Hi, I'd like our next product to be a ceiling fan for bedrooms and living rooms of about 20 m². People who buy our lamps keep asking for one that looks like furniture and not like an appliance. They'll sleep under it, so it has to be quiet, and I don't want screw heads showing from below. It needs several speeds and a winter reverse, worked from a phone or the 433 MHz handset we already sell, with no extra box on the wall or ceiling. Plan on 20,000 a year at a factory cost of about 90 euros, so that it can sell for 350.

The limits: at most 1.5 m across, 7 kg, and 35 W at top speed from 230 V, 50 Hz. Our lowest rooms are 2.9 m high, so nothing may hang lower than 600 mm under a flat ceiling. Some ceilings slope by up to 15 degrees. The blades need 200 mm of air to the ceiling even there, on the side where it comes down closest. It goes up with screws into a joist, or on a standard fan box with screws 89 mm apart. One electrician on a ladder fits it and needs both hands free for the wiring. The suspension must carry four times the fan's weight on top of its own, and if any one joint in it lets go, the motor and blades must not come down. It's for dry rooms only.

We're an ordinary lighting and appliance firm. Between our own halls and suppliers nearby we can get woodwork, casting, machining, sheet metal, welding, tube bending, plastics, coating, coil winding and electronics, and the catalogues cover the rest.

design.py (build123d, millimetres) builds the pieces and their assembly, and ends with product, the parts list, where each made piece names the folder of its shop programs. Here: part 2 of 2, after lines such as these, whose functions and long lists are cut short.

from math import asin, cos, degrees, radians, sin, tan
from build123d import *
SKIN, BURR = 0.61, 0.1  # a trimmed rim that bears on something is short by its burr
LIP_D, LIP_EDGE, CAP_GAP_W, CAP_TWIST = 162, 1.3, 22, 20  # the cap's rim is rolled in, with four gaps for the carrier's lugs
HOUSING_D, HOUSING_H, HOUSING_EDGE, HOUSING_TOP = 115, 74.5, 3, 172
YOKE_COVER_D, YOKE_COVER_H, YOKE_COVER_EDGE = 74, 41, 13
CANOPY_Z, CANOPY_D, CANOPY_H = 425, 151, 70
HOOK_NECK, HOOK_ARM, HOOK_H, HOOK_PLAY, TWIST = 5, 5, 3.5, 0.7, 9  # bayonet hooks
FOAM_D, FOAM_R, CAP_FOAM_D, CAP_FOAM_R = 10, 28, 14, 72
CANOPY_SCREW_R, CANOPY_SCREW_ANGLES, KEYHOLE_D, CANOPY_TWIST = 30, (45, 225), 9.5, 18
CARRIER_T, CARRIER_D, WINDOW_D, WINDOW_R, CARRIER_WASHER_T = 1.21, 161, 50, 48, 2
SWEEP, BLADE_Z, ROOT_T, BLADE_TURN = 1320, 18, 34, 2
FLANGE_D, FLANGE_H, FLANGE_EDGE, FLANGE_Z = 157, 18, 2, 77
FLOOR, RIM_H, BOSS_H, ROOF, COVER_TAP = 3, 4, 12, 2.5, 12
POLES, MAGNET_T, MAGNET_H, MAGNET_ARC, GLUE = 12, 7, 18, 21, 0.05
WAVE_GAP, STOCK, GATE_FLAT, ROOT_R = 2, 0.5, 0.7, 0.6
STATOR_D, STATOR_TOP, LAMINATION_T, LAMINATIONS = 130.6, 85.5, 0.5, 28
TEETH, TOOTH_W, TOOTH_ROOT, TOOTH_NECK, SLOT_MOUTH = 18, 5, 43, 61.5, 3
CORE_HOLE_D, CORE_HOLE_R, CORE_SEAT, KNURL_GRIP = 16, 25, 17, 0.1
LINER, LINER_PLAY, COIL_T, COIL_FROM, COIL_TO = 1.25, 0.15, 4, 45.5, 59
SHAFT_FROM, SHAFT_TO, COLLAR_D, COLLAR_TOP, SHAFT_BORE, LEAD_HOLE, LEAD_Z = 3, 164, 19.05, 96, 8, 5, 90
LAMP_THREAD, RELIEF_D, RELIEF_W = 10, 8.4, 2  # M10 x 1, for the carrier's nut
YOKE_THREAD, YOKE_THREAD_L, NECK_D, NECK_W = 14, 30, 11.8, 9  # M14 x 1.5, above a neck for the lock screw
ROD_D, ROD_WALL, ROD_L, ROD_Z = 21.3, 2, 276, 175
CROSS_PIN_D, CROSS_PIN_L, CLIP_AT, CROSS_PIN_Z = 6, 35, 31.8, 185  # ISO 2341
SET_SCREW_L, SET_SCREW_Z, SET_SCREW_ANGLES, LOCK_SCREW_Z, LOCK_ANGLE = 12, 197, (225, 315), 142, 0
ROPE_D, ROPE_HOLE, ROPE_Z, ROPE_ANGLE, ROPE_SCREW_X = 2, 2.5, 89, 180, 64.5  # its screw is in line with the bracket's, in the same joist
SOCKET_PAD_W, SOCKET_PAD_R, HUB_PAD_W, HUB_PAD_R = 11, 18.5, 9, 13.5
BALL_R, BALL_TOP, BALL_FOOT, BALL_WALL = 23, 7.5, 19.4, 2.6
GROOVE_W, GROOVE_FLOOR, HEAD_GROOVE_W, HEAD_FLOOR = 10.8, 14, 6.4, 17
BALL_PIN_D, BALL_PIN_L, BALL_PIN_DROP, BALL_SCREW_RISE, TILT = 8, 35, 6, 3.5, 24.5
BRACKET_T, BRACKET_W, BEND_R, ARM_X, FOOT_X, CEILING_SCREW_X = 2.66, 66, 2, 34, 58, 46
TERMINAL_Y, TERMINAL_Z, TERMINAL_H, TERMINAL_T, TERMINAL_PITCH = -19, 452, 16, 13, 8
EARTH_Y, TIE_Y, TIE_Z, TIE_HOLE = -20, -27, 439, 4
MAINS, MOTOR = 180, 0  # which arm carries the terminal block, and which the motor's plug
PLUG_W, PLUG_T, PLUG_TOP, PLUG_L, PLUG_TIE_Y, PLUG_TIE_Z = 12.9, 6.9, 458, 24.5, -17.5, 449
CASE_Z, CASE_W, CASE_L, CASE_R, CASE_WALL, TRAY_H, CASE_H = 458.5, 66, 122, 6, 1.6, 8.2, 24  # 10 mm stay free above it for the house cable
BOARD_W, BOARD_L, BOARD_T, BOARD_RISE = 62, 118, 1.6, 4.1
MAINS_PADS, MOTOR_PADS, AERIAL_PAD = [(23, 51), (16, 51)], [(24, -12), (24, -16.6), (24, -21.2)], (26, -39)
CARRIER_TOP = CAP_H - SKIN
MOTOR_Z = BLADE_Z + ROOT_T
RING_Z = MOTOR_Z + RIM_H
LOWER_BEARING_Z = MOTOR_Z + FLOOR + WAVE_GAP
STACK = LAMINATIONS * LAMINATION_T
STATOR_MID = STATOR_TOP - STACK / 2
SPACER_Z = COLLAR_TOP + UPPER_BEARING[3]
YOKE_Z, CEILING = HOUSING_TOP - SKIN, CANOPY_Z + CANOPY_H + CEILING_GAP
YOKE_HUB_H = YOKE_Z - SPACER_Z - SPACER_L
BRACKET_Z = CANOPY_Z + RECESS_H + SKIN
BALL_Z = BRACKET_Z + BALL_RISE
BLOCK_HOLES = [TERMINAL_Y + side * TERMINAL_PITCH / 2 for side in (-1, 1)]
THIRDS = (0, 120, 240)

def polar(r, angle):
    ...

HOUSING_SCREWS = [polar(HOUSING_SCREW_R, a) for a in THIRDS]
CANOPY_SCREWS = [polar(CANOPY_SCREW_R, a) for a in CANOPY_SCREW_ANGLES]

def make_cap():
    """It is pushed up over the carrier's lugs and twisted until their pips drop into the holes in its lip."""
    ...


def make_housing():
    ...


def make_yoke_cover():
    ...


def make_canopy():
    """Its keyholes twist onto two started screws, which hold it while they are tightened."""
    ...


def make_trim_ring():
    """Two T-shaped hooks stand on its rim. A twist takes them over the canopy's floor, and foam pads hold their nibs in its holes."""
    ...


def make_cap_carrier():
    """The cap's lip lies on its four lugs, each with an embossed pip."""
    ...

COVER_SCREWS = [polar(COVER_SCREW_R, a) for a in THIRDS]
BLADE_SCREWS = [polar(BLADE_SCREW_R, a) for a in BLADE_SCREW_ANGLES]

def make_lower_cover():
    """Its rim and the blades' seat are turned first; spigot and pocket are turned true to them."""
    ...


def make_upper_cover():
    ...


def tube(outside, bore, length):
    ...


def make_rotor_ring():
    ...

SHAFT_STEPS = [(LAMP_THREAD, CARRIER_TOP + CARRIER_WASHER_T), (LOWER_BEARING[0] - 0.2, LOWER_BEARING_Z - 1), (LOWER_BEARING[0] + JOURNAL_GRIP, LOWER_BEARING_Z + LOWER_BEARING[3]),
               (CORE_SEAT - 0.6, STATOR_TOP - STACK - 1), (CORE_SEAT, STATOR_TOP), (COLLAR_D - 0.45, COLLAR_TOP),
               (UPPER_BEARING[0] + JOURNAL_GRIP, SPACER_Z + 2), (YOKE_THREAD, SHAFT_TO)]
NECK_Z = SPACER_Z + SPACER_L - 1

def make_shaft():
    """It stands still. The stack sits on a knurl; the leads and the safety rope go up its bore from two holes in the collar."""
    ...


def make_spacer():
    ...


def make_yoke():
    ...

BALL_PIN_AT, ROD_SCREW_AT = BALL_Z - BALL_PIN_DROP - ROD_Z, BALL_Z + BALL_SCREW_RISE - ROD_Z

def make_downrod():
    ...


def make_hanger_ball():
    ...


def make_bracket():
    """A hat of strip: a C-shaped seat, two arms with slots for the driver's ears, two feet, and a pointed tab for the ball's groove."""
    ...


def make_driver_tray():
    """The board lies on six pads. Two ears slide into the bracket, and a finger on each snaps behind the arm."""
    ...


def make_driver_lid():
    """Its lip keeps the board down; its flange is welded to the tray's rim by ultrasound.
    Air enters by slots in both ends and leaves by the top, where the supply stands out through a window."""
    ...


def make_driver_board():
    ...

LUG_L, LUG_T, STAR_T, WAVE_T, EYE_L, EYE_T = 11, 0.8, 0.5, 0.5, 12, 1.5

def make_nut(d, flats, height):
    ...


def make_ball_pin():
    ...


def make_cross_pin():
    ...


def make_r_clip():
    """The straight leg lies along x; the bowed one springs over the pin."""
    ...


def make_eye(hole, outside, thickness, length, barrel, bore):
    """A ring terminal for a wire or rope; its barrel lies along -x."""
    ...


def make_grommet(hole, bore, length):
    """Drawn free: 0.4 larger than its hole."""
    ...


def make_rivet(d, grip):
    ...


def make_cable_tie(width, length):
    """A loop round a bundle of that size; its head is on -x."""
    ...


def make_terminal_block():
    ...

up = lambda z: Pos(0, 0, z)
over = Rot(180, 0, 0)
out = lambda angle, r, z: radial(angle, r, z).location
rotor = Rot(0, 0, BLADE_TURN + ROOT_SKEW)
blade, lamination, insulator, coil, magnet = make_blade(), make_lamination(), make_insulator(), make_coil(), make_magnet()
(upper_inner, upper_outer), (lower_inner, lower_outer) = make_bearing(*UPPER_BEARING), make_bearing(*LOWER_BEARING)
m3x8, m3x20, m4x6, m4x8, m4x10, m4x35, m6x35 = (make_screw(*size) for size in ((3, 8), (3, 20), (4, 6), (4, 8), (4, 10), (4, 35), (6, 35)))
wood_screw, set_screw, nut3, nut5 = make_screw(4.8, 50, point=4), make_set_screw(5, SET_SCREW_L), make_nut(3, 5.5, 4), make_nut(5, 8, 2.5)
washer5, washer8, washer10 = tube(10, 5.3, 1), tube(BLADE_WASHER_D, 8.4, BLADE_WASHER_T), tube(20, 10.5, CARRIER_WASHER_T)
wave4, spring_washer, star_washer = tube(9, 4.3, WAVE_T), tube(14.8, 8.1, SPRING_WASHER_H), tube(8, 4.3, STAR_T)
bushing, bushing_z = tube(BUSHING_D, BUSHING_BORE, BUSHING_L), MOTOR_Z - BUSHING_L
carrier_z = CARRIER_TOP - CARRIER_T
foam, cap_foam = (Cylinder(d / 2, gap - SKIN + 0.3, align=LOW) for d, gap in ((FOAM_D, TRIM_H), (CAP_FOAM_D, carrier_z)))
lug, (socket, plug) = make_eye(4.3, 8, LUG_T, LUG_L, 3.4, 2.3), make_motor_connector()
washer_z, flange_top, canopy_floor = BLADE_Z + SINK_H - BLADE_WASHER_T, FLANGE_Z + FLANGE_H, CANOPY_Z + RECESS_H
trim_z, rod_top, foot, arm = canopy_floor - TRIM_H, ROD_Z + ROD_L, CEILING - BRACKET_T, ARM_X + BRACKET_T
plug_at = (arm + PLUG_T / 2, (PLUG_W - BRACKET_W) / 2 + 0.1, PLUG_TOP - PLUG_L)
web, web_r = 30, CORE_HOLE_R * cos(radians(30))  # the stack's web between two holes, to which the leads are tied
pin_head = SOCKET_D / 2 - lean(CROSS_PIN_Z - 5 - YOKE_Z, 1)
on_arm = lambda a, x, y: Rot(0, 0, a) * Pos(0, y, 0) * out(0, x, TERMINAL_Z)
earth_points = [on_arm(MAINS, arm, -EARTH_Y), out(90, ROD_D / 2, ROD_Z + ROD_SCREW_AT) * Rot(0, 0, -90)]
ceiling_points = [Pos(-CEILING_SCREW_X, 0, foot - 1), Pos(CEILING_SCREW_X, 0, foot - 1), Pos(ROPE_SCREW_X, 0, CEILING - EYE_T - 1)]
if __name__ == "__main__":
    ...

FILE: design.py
    # Angle, height, and the radii of the tip and of the pad
    set_screws = [(a, SET_SCREW_Z, ROD_D / 2, SOCKET_PAD_R + 0.1) for a in SET_SCREW_ANGLES] + [(LOCK_ANGLE, LOCK_SCREW_Z, NECK_D / 2, HUB_PAD_R + 0.2)]

    assembly = Compound(children=[
        up(BRACKET_Z) * make_bracket(),  # Bracket-1
        Pos(ROPE_SCREW_X, 0, CEILING) * Rot(0, 0, 270) * over * make_eye(5.3, 11, EYE_T, EYE_L, 4, ROPE_D + 0.1),  # Rope eye-1
        *[place * washer5 for place in ceiling_points],  # Ceiling washer
        *[place * over * wood_screw for place in ceiling_points],  # Ceiling screw
        on_arm(MAINS, arm, TERMINAL_Y) * make_terminal_block(),  # Terminal block-1
        *[on_arm(MAINS, arm + TERMINAL_T, y) * m3x20 for y in BLOCK_HOLES],  # Terminal screw
        *[on_arm(MAINS, ARM_X, y) * over * nut3 for y in BLOCK_HOLES],  # Terminal nut
        Rot(0, 0, MAINS) * Pos(ARM_X + BRACKET_T / 2, TIE_Y - 6.05, TIE_Z) * make_cable_tie(4.6, 9),  # Cable tie-1
        Pos(plug_at) * socket,  # Motor socket-1
        Pos(plug_at) * plug,  # Motor plug-1
        Pos((ARM_X + arm + PLUG_T) / 2, PLUG_TIE_Y - 8.6, PLUG_TIE_Z) * make_cable_tie(BRACKET_T + PLUG_T + 0.04, 14.1),  # Plug tie-1
        *[place * star_washer for place in earth_points],  # Earth lock washer
        *[place * up(STAR_T) * lug for place in earth_points],  # Earth lug
        earth_points[0] * up(STAR_T + LUG_T) * m4x6,  # Earth screw-1
        earth_points[1] * up(STAR_T + LUG_T) * make_rivet(4, 4),  # Earth rivet-1
        up(CASE_Z) * make_driver_tray(),  # Driver tray-1
        up(CASE_Z + BOARD_RISE) * make_driver_board(),  # Driver board-1
        up(CASE_Z + TRAY_H) * make_driver_lid(),  # Driver lid-1
        up(CANOPY_Z) * make_canopy(),  # Canopy-1
        *[Pos(x, y, canopy_floor - WAVE_T) * wave4 for x, y in CANOPY_SCREWS],  # Canopy washer
        *[Pos(x, y, canopy_floor - WAVE_T) * over * m4x10 for x, y in CANOPY_SCREWS],  # Canopy screw
        up(trim_z) * make_trim_ring(),  # Trim ring-1
        *[Pos(side * FOAM_R, 0, trim_z + SKIN) * foam for side in (-1, 1)],  # Foam pad
        up(BALL_Z) * make_hanger_ball(),  # Hanger ball-1
        out(90, -BALL_PIN_L / 2, ROD_Z + BALL_PIN_AT) * make_ball_pin(),  # Ball pin-1
        out(0, HEAD_FLOOR + 0.07, ROD_Z + ROD_SCREW_AT) * m3x8,  # Ball screw-1
        up(ROD_Z) * make_downrod(),  # Downrod-1
        up(rod_top) * make_grommet(ROD_D - 2 * ROD_WALL, 14, 3),  # Rod grommet-1
        up(HOUSING_TOP + YOKE_COVER_H) * over * make_yoke_cover(),  # Yoke cover-1
        up(YOKE_Z) * make_yoke(),  # Yoke-1
        up(SPACER_Z) * make_spacer(),  # Spacer-1
        out(ROPE_ANGLE, SHAFT_STEPS[5][0] / 2, ROPE_Z) * tube(5.5, ROPE_D + 0.1, 6.5),  # Rope stop-1
        out(0, pin_head, CROSS_PIN_Z) * make_cross_pin(),  # Cross pin-1
        out(0, pin_head - CLIP_AT, CROSS_PIN_Z) * make_r_clip(),  # R-clip-1
        *[out(a, tip + SET_SCREW_L, z) * set_screw for a, z, tip, pad in set_screws],  # Set screw
        *[out(a, pad, z) * nut5 for a, z, tip, pad in set_screws],  # Lock nut
        up(HOUSING_TOP) * over * make_housing(),  # Housing-1
        *[Pos(x, y, HOUSING_TOP) * wave4 for x, y in HOUSING_SCREWS],  # Housing washer
        *[Pos(x, y, HOUSING_TOP + WAVE_T) * m4x8 for x, y in HOUSING_SCREWS],  # Housing screw
        Location() * make_shaft(),  # Shaft-1
        out(0, SHAFT_STEPS[5][0] / 2, LEAD_Z) * make_grommet(LEAD_HOLE, 3.6, 5),  # Lead grommet-1
        up(SHAFT_TO) * make_grommet(SHAFT_BORE, 6, 5),  # Shaft grommet-1
        *[up(STATOR_TOP - (k + 1) * LAMINATION_T) * lamination for k in range(LAMINATIONS)],  # Lamination
        up(STATOR_TOP) * insulator,  # Insulator-1
        up(STATOR_TOP - STACK) * over * insulator,  # Insulator-2
        *[Rot(0, 0, k * 360 / TEETH) * up(STATOR_MID) * coil for k in range(TEETH)],  # Coil
        Rot(0, 0, web) * Pos(web_r, 0, STATOR_MID + 0.75) * Plane.YZ.location * make_cable_tie(CORE_HOLE_R - CORE_HOLE_D + 0.6, STACK + 1.5),  # Stator tie-1
        up(COLLAR_TOP) * upper_inner,  # Upper bearing inner ring-1
        up(COLLAR_TOP) * upper_outer,  # Upper bearing outer ring-1
        up(LOWER_BEARING_Z) * lower_inner,  # Lower bearing inner ring-1
        up(LOWER_BEARING_Z) * lower_outer,  # Lower bearing outer ring-1
        up(MOTOR_Z + FLOOR) * tube(31.5, 25, WAVE_GAP),  # Wave spring-1
        rotor * up(FLANGE_Z) * make_upper_cover(),  # Upper cover-1
        rotor * up(RING_Z) * make_rotor_ring(),  # Rotor ring-1

        *[rotor * Rot(0, 0, (k + 0.5) * 360 / POLES - MAGNET_ARC / 2) * up(STATOR_MID - MAGNET_H / 2) * magnet for k in range(POLES)],  # Magnet
        rotor * up(MOTOR_Z) * make_lower_cover(),  # Lower cover-1
        *[rotor * Pos(x, y, flange_top) * wave4 for x, y in COVER_SCREWS],  # Cover washer
        *[rotor * Pos(x, y, flange_top + WAVE_T) * m4x35 for x, y in COVER_SCREWS],  # Cover screw
        *[Rot(0, 0, BLADE_TURN + a) * up(BLADE_Z) * blade for a in THIRDS],  # Blade
        *[rotor * Pos(x, y, bushing_z) * bushing for x, y in BLADE_SCREWS],  # Blade bushing
        *[rotor * Pos(x, y, washer_z) * washer8 for x, y in BLADE_SCREWS],  # Blade washer
        *[rotor * Pos(x, y, bushing_z) * spring_washer for x, y in BLADE_SCREWS],  # Spring washer
        *[rotor * Pos(x, y, bushing_z) * over * m6x35 for x, y in BLADE_SCREWS],  # Blade screw
        up(carrier_z) * make_cap_carrier(),  # Cap carrier-1
        *[up(z) * washer10 for z in (CARRIER_TOP, carrier_z - CARRIER_WASHER_T)],  # Backing washer
        up(carrier_z - CARRIER_WASHER_T - WAVE_T) * tube(20, 10.5, WAVE_T),  # Carrier washer-1
        up(carrier_z - CARRIER_WASHER_T - WAVE_T - 5) * make_nut(LAMP_THREAD, 16, 5),  # Carrier nut-1
        *[Pos(*polar(CAP_FOAM_R, a), SKIN) * cap_foam for a in range(0, 360, 90)],  # Cap pad
        Rot(0, 0, -CAP_TWIST) * make_cap(),  # Cap-1
    ])

    def copies(name, count):
        return [f"{name}-{k + 1}" for k in range(count)]

    def put(names, way, travel, **more):
        return {"put": [names] if isinstance(names, str) else names, "from": way, "travel": travel, **more}

    def made(folder, material, finish):
        return {"folder": folder, "material": material, "finish": finish}

    def wire(d, finish, *points):
        """A lead through points (body, x, y, z), heading at each from the one before to the one after."""
        at = [Vector(p[1:]) for p in points]
        ways = [(at[min(k + 1, len(at) - 1)] - at[max(k - 1, 0)]).normalized() for k in range(len(at))]
        return {"d": d, "finish": finish, "through": [[p[0], list(p[1:]), list(way)] for p, way in zip(points, ways)]}

    ABOVE, BELOW, NICKEL = [0, 0, 1], [0, 0, -1], "brushed nickel"
    side = lambda angle: [*polar(1, angle), 0]
    fan = lambda r, angle, z: ("fan", *polar(r, angle), z)
    by_arm = lambda a, x, y, z: ("mount", *Vector(x, y, z).rotate(Axis.Z, a))
    pole = lambda a, k, z: by_arm(a, arm + TERMINAL_T / 2, TERMINAL_Y + k * TERMINAL_PITCH, z)
    top, bottom, edge = TERMINAL_Z + TERMINAL_H / 2, TERMINAL_Z - TERMINAL_H / 2, -BRACKET_W / 2

    link_z, pitch = STATOR_TOP + LINER + 0.9, 360 / TEETH
    coil_end = lambda k, end: fan(COIL_FROM + 1, k * pitch + 7 * end, link_z)  # end: -1 its start, 1 its finish
    in_fence = lambda k, end: fan(TOOTH_ROOT - 1.5, k * pitch + 9.3 * end, link_z)
    on_web = lambda r, k: ("fan", *Vector(r, 1.6 * k, STATOR_TOP + 0.75).rotate(Axis.Z, web))
    in_plug = lambda k, z: ("mount", plug_at[0], plug_at[1] + 3 * k, z)
    in_grommet = lambda x, a: ("fan", x, polar(0.9, a)[0], LEAD_Z + polar(0.9, a)[1])

    def from_pad(xy):
        return [("mount", *xy, z) for z in (CASE_Z + BOARD_RISE, CASE_Z - 2)]

    def into_top(a, k):
        return [pole(a, k, top + z) for z in (7, 2, -3)]

    def tied(a, k):
        """Round the arm's edge, down through the cable tie and up into a pole."""
        x, y = ARM_X + BRACKET_T / 2 + 1.15 * k, edge - (1.2 if k else 3.2)
        return [by_arm(a, x - 4, y - 2, TIE_Z + 11), by_arm(a, x, y, TIE_Z + 3), by_arm(a, x, y, TIE_Z - 3),
                by_arm(a, arm + 6 - 2 * k, edge + 4, TIE_Z - 7), pole(a, k, bottom - 4), pole(a, k, bottom + 3)]

    def up_the_rod(a):
        """Past the cross pin and the ball pin, in one quarter of the bore."""
        return [fan(6.9, a, z) for z in (CROSS_PIN_Z - 1, CROSS_PIN_Z + 15, BALL_Z - 20, BALL_Z - 3)] + [fan(5.5, a, rod_top - 3), fan(5, a, rod_top + 3)]

    phases = list(zip((-1, 0, 1), MOTOR_PADS, (315, 225, 135), ("red plastic", "white plastic", "grey plastic")))
    arm_lug = lambda z: ("mount", -arm - 2.3, EARTH_Y, TERMINAL_Z - LUG_L + z)
    rod_lug = lambda x: ("fan", LUG_L + x, ROD_D / 2 + 2.3, ROD_Z + ROD_SCREW_AT)
    cables = [
        # House wires: live, neutral and earth, from an outlet on the fan's axis, over the driver
        *[wire(2.5, colour, *[("mount", 3 * k + x, y, CEILING - z) for x, y, z in ((0, 0, 0), (-1, 3, 4), (-20, 34, 5), (-38, 42, 9), (-46, 36, 18))], *into_top(MAINS, k))
          for k, colour in ((-1, "brown plastic"), (0, "blue plastic"), (1, "green plastic"))],
        *[wire(2.2, colour, *from_pad(xy), ("mount", xy[0] - 8, xy[1] - 2 * k, CASE_Z - 7), *tied(MAINS, k))
          for k, xy, colour in ((-1, MAINS_PADS[0], "brown plastic"), (0, MAINS_PADS[1], "blue plastic"))],
        # Earth leads, to the bracket and to the rod
        wire(2.2, "green plastic", arm_lug(3), arm_lug(-2), ("mount", -arm - 5, -4, TIE_Z - 4), pole(MAINS, 1, bottom - 4), pole(MAINS, 1, bottom + 3)),
        wire(2.2, "green plastic", rod_lug(-3), rod_lug(1), ("fan", 13.5, 12.5, rod_top - 1), ("mount", 10, 24, rod_top + 2), ("mount", -14, 36, TERMINAL_Z), *tied(MAINS, 1)),
        # Three phases at 24 V, isolated from the mains: from the driver to the socket, and from the coils up to the plug
        *[wire(1.5, colour, *from_pad(xy), ("mount", 28, edge + 3, CASE_Z - 4 + k), ("mount", arm, edge - 4, CASE_Z + 1 + k), *[in_plug(k, PLUG_TOP + z) for z in (3.5, 1, -3)])
          for k, xy, a, colour in phases],
        # Their splices to the winding are sleeved, and the tie on the stack takes the pull before them
        *[wire(1.5, colour, coil_end(k + 2, -1), in_fence(k + 2, -1), on_web(32, k), on_web(web_r, k), on_web(17, k), in_grommet(11, 120 * k), in_grommet(3.5, 120 * k),
               fan(2, a, LEAD_Z + 7), fan(2, a, SHAFT_TO - 10), fan(2, a, ROD_Z - 3), fan(4.5, a, ROD_Z + 3), *up_the_rod(a), ("mount", 10 + 2 * k, -28, rod_top + 1),
               ("mount", 30 + 2 * k, edge - 6, plug_at[2] + 1), ("mount", plug_at[0] + 2 * k, edge - 2, plug_at[2] - 3), *[in_plug(k, plug_at[2] + z) for z in (-2, 3)])
          for k, xy, a, colour in phases],
        # Every third coil is in series; the last three meet in the star point
        *[wire(0.6, "copper", coil_end(a, 1), in_fence(a, 1), fan(r, (a + 0.8) * pitch, link_z + 0.8), fan(r, (b + 0.8 * end) * pitch, link_z + 0.8), in_fence(b, end), coil_end(b, end))
          for a, b, end, r in [(k, k + 3, -1, 38 + k % 3) for k in range(1, TEETH - 2)] + [(k, k + 1, 1, 41) for k in (TEETH - 2, TEETH - 1)]],
        # Quarter-wave aerial for 433 MHz, laid along the gap between canopy and ceiling
        wire(1.2, "white plastic", *from_pad(AERIAL_PAD), ("mount", 37, -46, CASE_Z + 2), *[("mount", *polar(70, a), CEILING - 1) for a in range(-55, -150, -23)]),
        # Safety rope of 7 x 7 wires, 2.6 kN: from a stop behind the shaft's collar, past the yoke's thread and both pins, to a screw of its own in the joist
        wire(ROPE_D, "steel", fan(16, ROPE_ANGLE, ROPE_Z), fan(4, ROPE_ANGLE, ROPE_Z), fan(1.8, 45, LEAD_Z + 7), fan(1.8, 45, SHAFT_TO - 10), fan(1.8, 45, ROD_Z - 3), fan(4.5, 45, ROD_Z + 3),
             *up_the_rod(45), ("mount", 26, 31, rod_top + 3), ("mount", 39, 37, CASE_Z), ("mount", 58, 27, CEILING - 14),
             *[("mount", ROPE_SCREW_X, EYE_L - y, CEILING - 2.1) for y in (-1, 4)]),
    ]

    blade_fixings = ["Blade bushing", "Blade washer", "Spring washer", "Blade screw"]
    lift_cover = {"Yoke cover-1": [0, 0, 80]}
    thread = lambda male, d, pitch, start, end: {"male": male, "d": d, "pitch": pitch, "from": [0, 0, start], "to": [0, 0, end]}

    product = {
        "name": "Ceiling fan",
        "yearly": 20000,
        "pieces": {
            "Bracket": made("bracket", "steel DC01", "zinc steel"),
            "Driver tray": made("driver_tray", "ABS V0", "black plastic"),
            "Driver lid": made("driver_lid", "ABS V0", "black plastic"),
            "Driver board": made("driver_board", "FR4", "green plastic"),
            "Canopy": made("canopy", "steel DC01", NICKEL),
            "Trim ring": made("trim_ring", "steel DC01", NICKEL),
            "Hanger ball": made("hanger_ball", "PA6-GF30", "black plastic"),
            "Downrod": made("downrod", "mild steel S235", NICKEL),
            "Yoke cover": made("yoke_cover", "steel DC01", NICKEL),
            "Yoke": {**made("yoke", "aluminium A380", "aluminium"), "threads": [thread(False, YOKE_THREAD, 1.5, -YOKE_HUB_H, YOKE_THREAD_L - YOKE_HUB_H)]},
            "Housing": made("housing", "steel DC01", NICKEL),
            "Shaft": {**made("shaft", "steel C45", "steel"),
                      "threads": [thread(True, YOKE_THREAD, 1.5, SHAFT_TO, NECK_Z + NECK_W), thread(True, LAMP_THREAD, 1, SHAFT_FROM, CARRIER_TOP)]},
            "Spacer": made("spacer", "mild steel S235", "zinc steel"),
            "Lamination": made("lamination", "electrical steel M400-50A", "steel"),
            "Insulator": made("insulator", "PBT-GF30 V0", "white plastic"),
            "Upper cover": made("upper_cover", "aluminium A380", NICKEL),
            "Rotor ring": made("rotor_ring", "mild steel S235", NICKEL),
            "Lower cover": made("lower_cover", "aluminium A380", "aluminium"),
            "Blade": made("blade", "cedar", "#e6e6e4 paint"),
            "Cap carrier": made("cap_carrier", "steel DC01", "zinc steel"),
            "Cap": made("cap", "steel DC01", NICKEL),
            "Ceiling screw": {"bought": "TAPPING 4.8x50"},
            "Ceiling washer": {"bought": "ISO7089 M5"},
            "Rope eye": {"bought": "swaged eye for 2 mm wire rope, hole 5.3", "material": "steel", "finish": "zinc steel"},
            "Rope stop": {"bought": "swaged stop sleeve for 2 mm wire rope", "material": "copper", "finish": "copper"},
            "Terminal block": {"bought": "screw terminal block, 3 poles, 2.5 mm2, 450 V 24 A", "material": "PA6", "finish": "white plastic", "grams": 9},
            "Terminal screw": {"bought": "ISO7045 M3x20"},
            "Terminal nut": {"bought": "ISO10511 M3"},
            **{name: {"bought": "cable tie 2.5 x 100, cut short", "material": "PA6", "finish": "black plastic", "flexible": True} for name in ("Cable tie", "Plug tie", "Stator tie")},
            **{name: {"bought": "keyed latching connector pair, Micro-Fit 3.0, 3 poles, 5 A", "material": "PA6", "finish": "black plastic", "grams": 1} for name in ("Motor socket", "Motor plug")},
            "Earth lock washer": {"bought": "toothed lock washer DIN 6798 A M4", "material": "spring steel", "finish": "zinc steel"},
            "Earth lug": {"bought": "crimp ring terminal DIN 46234, M4, 2.5 mm2", "material": "copper", "finish": "tin"},
            "Earth screw": {"bought": "ISO7045 M4x6"},
            "Earth rivet": {"bought": "RIVET 4x4"},
            "Canopy washer": {"bought": "DIN137 M4"},
            "Canopy screw": {"bought": "ISO7045 M4x10"},
            # The pads are squeezed by 30%, at which their foam gives 40 kPa; they are drawn 0.3 into what they press
            "Foam pad": {"bought": "self-adhesive EPDM foam pad 10 across, free height 6.4", "material": "foam", "finish": "black foam"},
            "Cap pad": {"bought": "self-adhesive EPDM foam pad 14 across, free height 18", "material": "foam", "finish": "black foam"},
            "Ball pin": {"bought": "ISO2338 8x35"},
            "Ball screw": {"bought": "ISO7045 M3x8"},
            "Rod grommet": {"bought": "sleeve grommet for a 17.3 mm bore", "material": "rubber", "finish": "black rubber"},
            "Cross pin": {"bought": "clevis pin ISO 2341 B 6 x 35", "material": "steel", "finish": "zinc steel"},
            "R-clip": {"bought": "R-clip for a 6 mm pin, wire 1.5", "material": "spring steel", "finish": "zinc steel", "flexible": True},
            "Set screw": {"bought": "ISO4026 M5x12"},
            "Lock nut": {"bought": "ISO4035 M5"},
            "Housing washer": {"bought": "DIN137 M4"},
            "Housing screw": {"bought": "ISO7045 M4x8"},
            "Lead grommet": {"bought": "sleeve grommet for a 5 mm hole, bore 3.6", "material": "rubber", "finish": "black rubber"},
            "Shaft grommet": {"bought": "sleeve grommet for an 8 mm bore", "material": "rubber", "finish": "black rubber"},
            # The maker winds the wire onto the teeth; each coil is drawn as a block
            "Coil": {"bought": "enamelled copper wire 0.63, 100 turns", "material": "copper", "finish": "copper", "grams": 17},
            "Upper bearing inner ring": {"bought": "BEARING 6202"},
            "Upper bearing outer ring": {"bought": "BEARING 6202"},
            "Lower bearing inner ring": {"bought": "BEARING 6201"},
            "Lower bearing outer ring": {"bought": "BEARING 6201"},
            # Drawn as a plain ring of its fitted height
            "Wave spring": {"bought": "bearing preload wave spring for a 32 bore, free height 3.8, 90 N at 2", "material": "spring steel", "finish": "blackened steel", "grams": 1},
            "Magnet": {"bought": "ferrite arc magnet Y30, R73.15 x 7 x 18, 21 degrees", "material": "ferrite", "finish": "dark grey", "grams": 16},  # north and south in turn
            "Cover washer": {"bought": "DIN137 M4"},
            "Cover screw": {"bought": "ISO7045 M4x35"},
            # Each screw is tightened on its bushing to 2.5 N m. The spring washer then presses the wide washer on the wood with about 440 N,
            # and follows the wood as it moves; it is drawn as a plain ring of its fitted height
            "Blade bushing": {"bought": "steel spacer sleeve 8 x 6.2 x 25", "material": "steel", "finish": "zinc steel"},
            "Blade washer": {"bought": "fender washer 8.4 x 30 x 2", "material": "steel", "finish": "zinc steel"},
            "Spring washer": {"bought": "split spring washer DIN 127 B M8, free height 4.4", "material": "spring steel", "finish": "zinc steel", "grams": 1.6},
            "Blade screw": {"bought": "ISO7045 M6x35"},
            "Backing washer": {"bought": "ISO7089 M10"},
            "Carrier washer": {"bought": "DIN137 M10"},
            "Carrier nut": {"bought": "ISO4035 M10x1"},
        },
        "bodies": {
            "mount": ["Bracket-1"],
            "fan": ["Downrod-1", "Rod grommet-1", "Hanger ball-1", "Ball pin-1", "Ball screw-1", "Earth lock washer-2", "Earth lug-2", "Earth rivet-1",
                    "Yoke-1", "Spacer-1", "Rope stop-1", "Stator tie-1", *copies("Set screw", 3), *copies("Lock nut", 3), "Housing-1", *copies("Housing washer", 3), *copies("Housing screw", 3),
                    "Shaft-1", "Lead grommet-1", "Shaft grommet-1", *copies("Lamination", LAMINATIONS), *copies("Insulator", 2), *copies("Coil", TEETH),
                    "Upper bearing inner ring-1", "Lower bearing inner ring-1", "Cap carrier-1", *copies("Backing washer", 2), "Carrier washer-1", "Carrier nut-1",
                    *copies("Cap pad", 4), "Cap-1"],
            "rotor": ["Upper cover-1", "Rotor ring-1", "Lower cover-1", *copies("Magnet", POLES), "Upper bearing outer ring-1", "Lower bearing outer ring-1", "Wave spring-1",
                      *copies("Cover washer", 3), *copies("Cover screw", 3), *copies("Blade", 3), *[copy for name in blade_fixings for copy in copies(name, 6)]],
            "cover": ["Yoke cover-1"],
            "pin": ["Cross pin-1", "R-clip-1"],
        },
        "joins": [
            *[[name, "Shaft-1", "press"] for name in [*copies("Lamination", LAMINATIONS), "Upper bearing inner ring-1", "Lower bearing inner ring-1", "Lead grommet-1", "Shaft grommet-1"]],
            *[[f"Lamination-{k}", f"Lamination-{k + 1}", "glue"] for k in range(1, LAMINATIONS)],  # by the varnish in which the wound stator is dipped and baked
            ["Upper bearing outer ring-1", "Upper cover-1", "press"],
            *[["Rotor ring-1", name, "press"] for name in ("Upper cover-1", "Lower cover-1")],
            ["Rod grommet-1", "Downrod-1", "press"],
            *[[name, "Rotor ring-1", "glue"] for name in copies("Magnet", POLES)],
            *[[name, "Trim ring-1", "glue"] for name in copies("Foam pad", 2)],
            *[[name, "Insulator-1", "tie"] for name in copies("Coil", TEETH)],
            *[[name, "Cap-1", "glue"] for name in copies("Cap pad", 4)],
            ["Cable tie-1", "Bracket-1", "tie"], ["Plug tie-1", "Bracket-1", "tie"], ["Plug tie-1", "Motor socket-1", "tie"], ["Stator tie-1", f"Lamination-{LAMINATIONS}", "tie"],
            ["Driver lid-1", "Driver tray-1", "weld"],  # ultrasonic; the ridge that melts isn't drawn
            ["Driver tray-1", "Bracket-1", "snap"],
            ["Trim ring-1", "Canopy-1", "snap"], ["Cap-1", "Cap carrier-1", "snap"],  # bayonets, whose detents ride over as the foam gives
            ["R-clip-1", "Cross pin-1", "clamp"],
        ],
        "joints": [
            {"name": "hang", "type": "ball", "on": "mount", "moves": "fan", "at": [0, 0, BALL_Z], "axis": ABOVE,
             "range": {"tilt": [-TILT, TILT], "lean": [-TILT, TILT], "turn": [-0.7, 0.7]}, "lifts_off": True},
            {"name": "lift cover", "type": "slide", "on": "fan", "moves": "cover", "at": [0, 0, HOUSING_TOP], "axis": ABOVE,
             "range": [0, BALL_Z - BALL_FOOT - HOUSING_TOP - YOKE_COVER_H], "lifts_off": True},
            # The pin is loose only until the fan hangs on it, 0.6 lower than drawn, and the set screws are tightened
            {"name": "pin play", "type": "hinge", "on": "fan", "moves": "pin", "at": [0, 0, CROSS_PIN_Z], "axis": side(0), "slack": True},
            {"name": "spin", "type": "hinge", "on": "fan", "moves": "rotor", "at": [0, 0, STATOR_MID], "axis": BELOW},
        ],
        "cables": cables,
        "order": [
            put("Bracket-1", BELOW, 10),
            put("Terminal block-1", side(MAINS), 40), put(copies("Terminal screw", 2), side(MAINS), 40), put(copies("Terminal nut", 2), side(MOTOR), 20),
            *[put(name, side(MAINS), 40) for name in ("Earth lock washer-1", "Earth lug-1", "Earth screw-1")],
            put(copies("Ceiling washer", 2), BELOW, 70), put(copies("Ceiling screw", 2), BELOW, 110),
            {"group": "hanger", "steps": [
                put("Downrod-1", BELOW, 10), put("Ball pin-1", side(90), 40),
                *[put(name, side(90), 20) for name in ("Earth lock washer-2", "Earth lug-2", "Earth rivet-1")], put("Rod grommet-1", ABOVE, 20),
                put("Hanger ball-1", BELOW, ROD_L + 10), put("Ball screw-1", side(0), 30)]},
            # The fitter threads canopy, trim ring and cover on the rod, pulls plug and rope through it before the ball pin goes in, and pins
            # the motor to it, then hangs and wires the fan, and closes the canopy last; here each goes straight to its place
            {"put": ["@hanger"], "path": [[0, 0, 22], [0, -70, 0]]},
            *[put(name, BELOW, 70) for name in ("Rope eye-1", "Ceiling washer-3", "Ceiling screw-3")],
            {"group": "driver", "steps": [put("Driver tray-1", BELOW, 10), put("Driver board-1", ABOVE, 20), put("Driver lid-1", ABOVE, 40)]},
            put("@driver", side(270), 110),
            put(["Motor socket-1", "Motor plug-1"], side(MOTOR), 40), {"put": ["Cable tie-1", "Plug tie-1"], "in_place": "tied"},
            *[put(copies(name, 2), BELOW, 20) for name in ("Canopy washer", "Canopy screw")],
            put("Canopy-1", BELOW, 330, turn={"at": [0, 0, 0], "axis": BELOW, "angle": CANOPY_TWIST}),
            {"group": "trim", "steps": [put("Trim ring-1", BELOW, 10), put(copies("Foam pad", 2), ABOVE, 20)]},
            put("@trim", BELOW, 270, turn={"at": [0, 0, 0], "axis": ABOVE, "angle": TWIST}),
            put("Yoke cover-1", BELOW, 50),
            {"group": "motor", "steps": [
                put("Shaft-1", BELOW, 10),
                {"group": "stack", "steps": [put(name, BELOW, 10) for name in copies("Lamination", LAMINATIONS)]},
                put("@stack", BELOW, 90), put("Insulator-1", ABOVE, 90), put("Insulator-2", BELOW, 90),
                {"put": copies("Coil", TEETH), "in_place": "wound"},
                put("Lead grommet-1", side(0), 20), put("Shaft grommet-1", ABOVE, 20), put("Rope stop-1", side(ROPE_ANGLE), 12),
                {"put": ["Stator tie-1"], "in_place": "tied"},
                put(["Lower bearing inner ring-1", "Lower bearing outer ring-1"], BELOW, 70),
                {"group": "top", "steps": [put("Upper cover-1", ABOVE, 10), put(["Upper bearing inner ring-1", "Upper bearing outer ring-1"], BELOW, 40)]},
                put("@top", ABOVE, 90),
                {"group": "cup", "steps": [put("Lower cover-1", BELOW, 10), put("Rotor ring-1", ABOVE, 30), put(copies("Magnet", POLES), ABOVE, 30), put("Wave spring-1", ABOVE, 40)]},
                put("@cup", BELOW, 100),  # in a press whose sleeve guides it on the shaft, against the magnets' side pull
                put(copies("Cover washer", 3), ABOVE, 20), put(copies("Cover screw", 3), ABOVE, 60),
                put("Spacer-1", ABOVE, 70), put("Yoke-1", ABOVE, 30), put("Set screw-3", side(LOCK_ANGLE), 20), put("Lock nut-3", side(LOCK_ANGLE), 20),
                put("Housing-1", ABOVE, 120), put(copies("Housing washer", 3), ABOVE, 50), put(copies("Housing screw", 3), ABOVE, 50)]},
            put("@motor", BELOW, 50),
            put("Cross pin-1", side(0), 60, aside=lift_cover), put("R-clip-1", ABOVE, 30, aside=lift_cover),
            *[put(f"{name}-{k + 1}", side(a), 30, aside=lift_cover) for k, a in enumerate(SET_SCREW_ANGLES) for name in ("Set screw", "Lock nut")],
            *[put(name, BELOW, 60) for name in copies("Blade", 3)],
            *[put(copies(name, 6), BELOW, 70) for name in blade_fixings],  # the three seams are set even before the screws are tightened
            *[put(name, BELOW, 20) for name in ("Backing washer-1", "Cap carrier-1", "Backing washer-2", "Carrier washer-1", "Carrier nut-1")],
            {"group": "cap", "steps": [put("Cap-1", BELOW, 10), put(copies("Cap pad", 4), ABOVE, 20)]},
            put("@cap", BELOW, 20, turn={"at": [0, 0, 0], "axis": ABOVE, "angle": CAP_TWIST}),
        ],
        "show": [{"move": {"spin": 180}, "seconds": 1.5}, {"move": {"spin": 1440}, "seconds": 4.5, "steady": True}],
        "stands": False,
        "mounted": ["Bracket-1", "Rope eye-1", *copies("Ceiling screw", 3)],
        "carries": [{"on": ["Yoke-1"], "newtons": 230}],  # four times the fan's weight, on top of its own

        # Top speed takes 24.4 of the supply's 30 W; 1 N m is the bridge's current limit, reached only in running up
        "spec": {"grams": 5900, "volts": 230, "watts": 28, "mates": [["Bracket-1", "holes 89"], ["Shaft-1", "M10x1"]], "loads": [{"joint": "spin", "newton_metres": 1}]},
    }
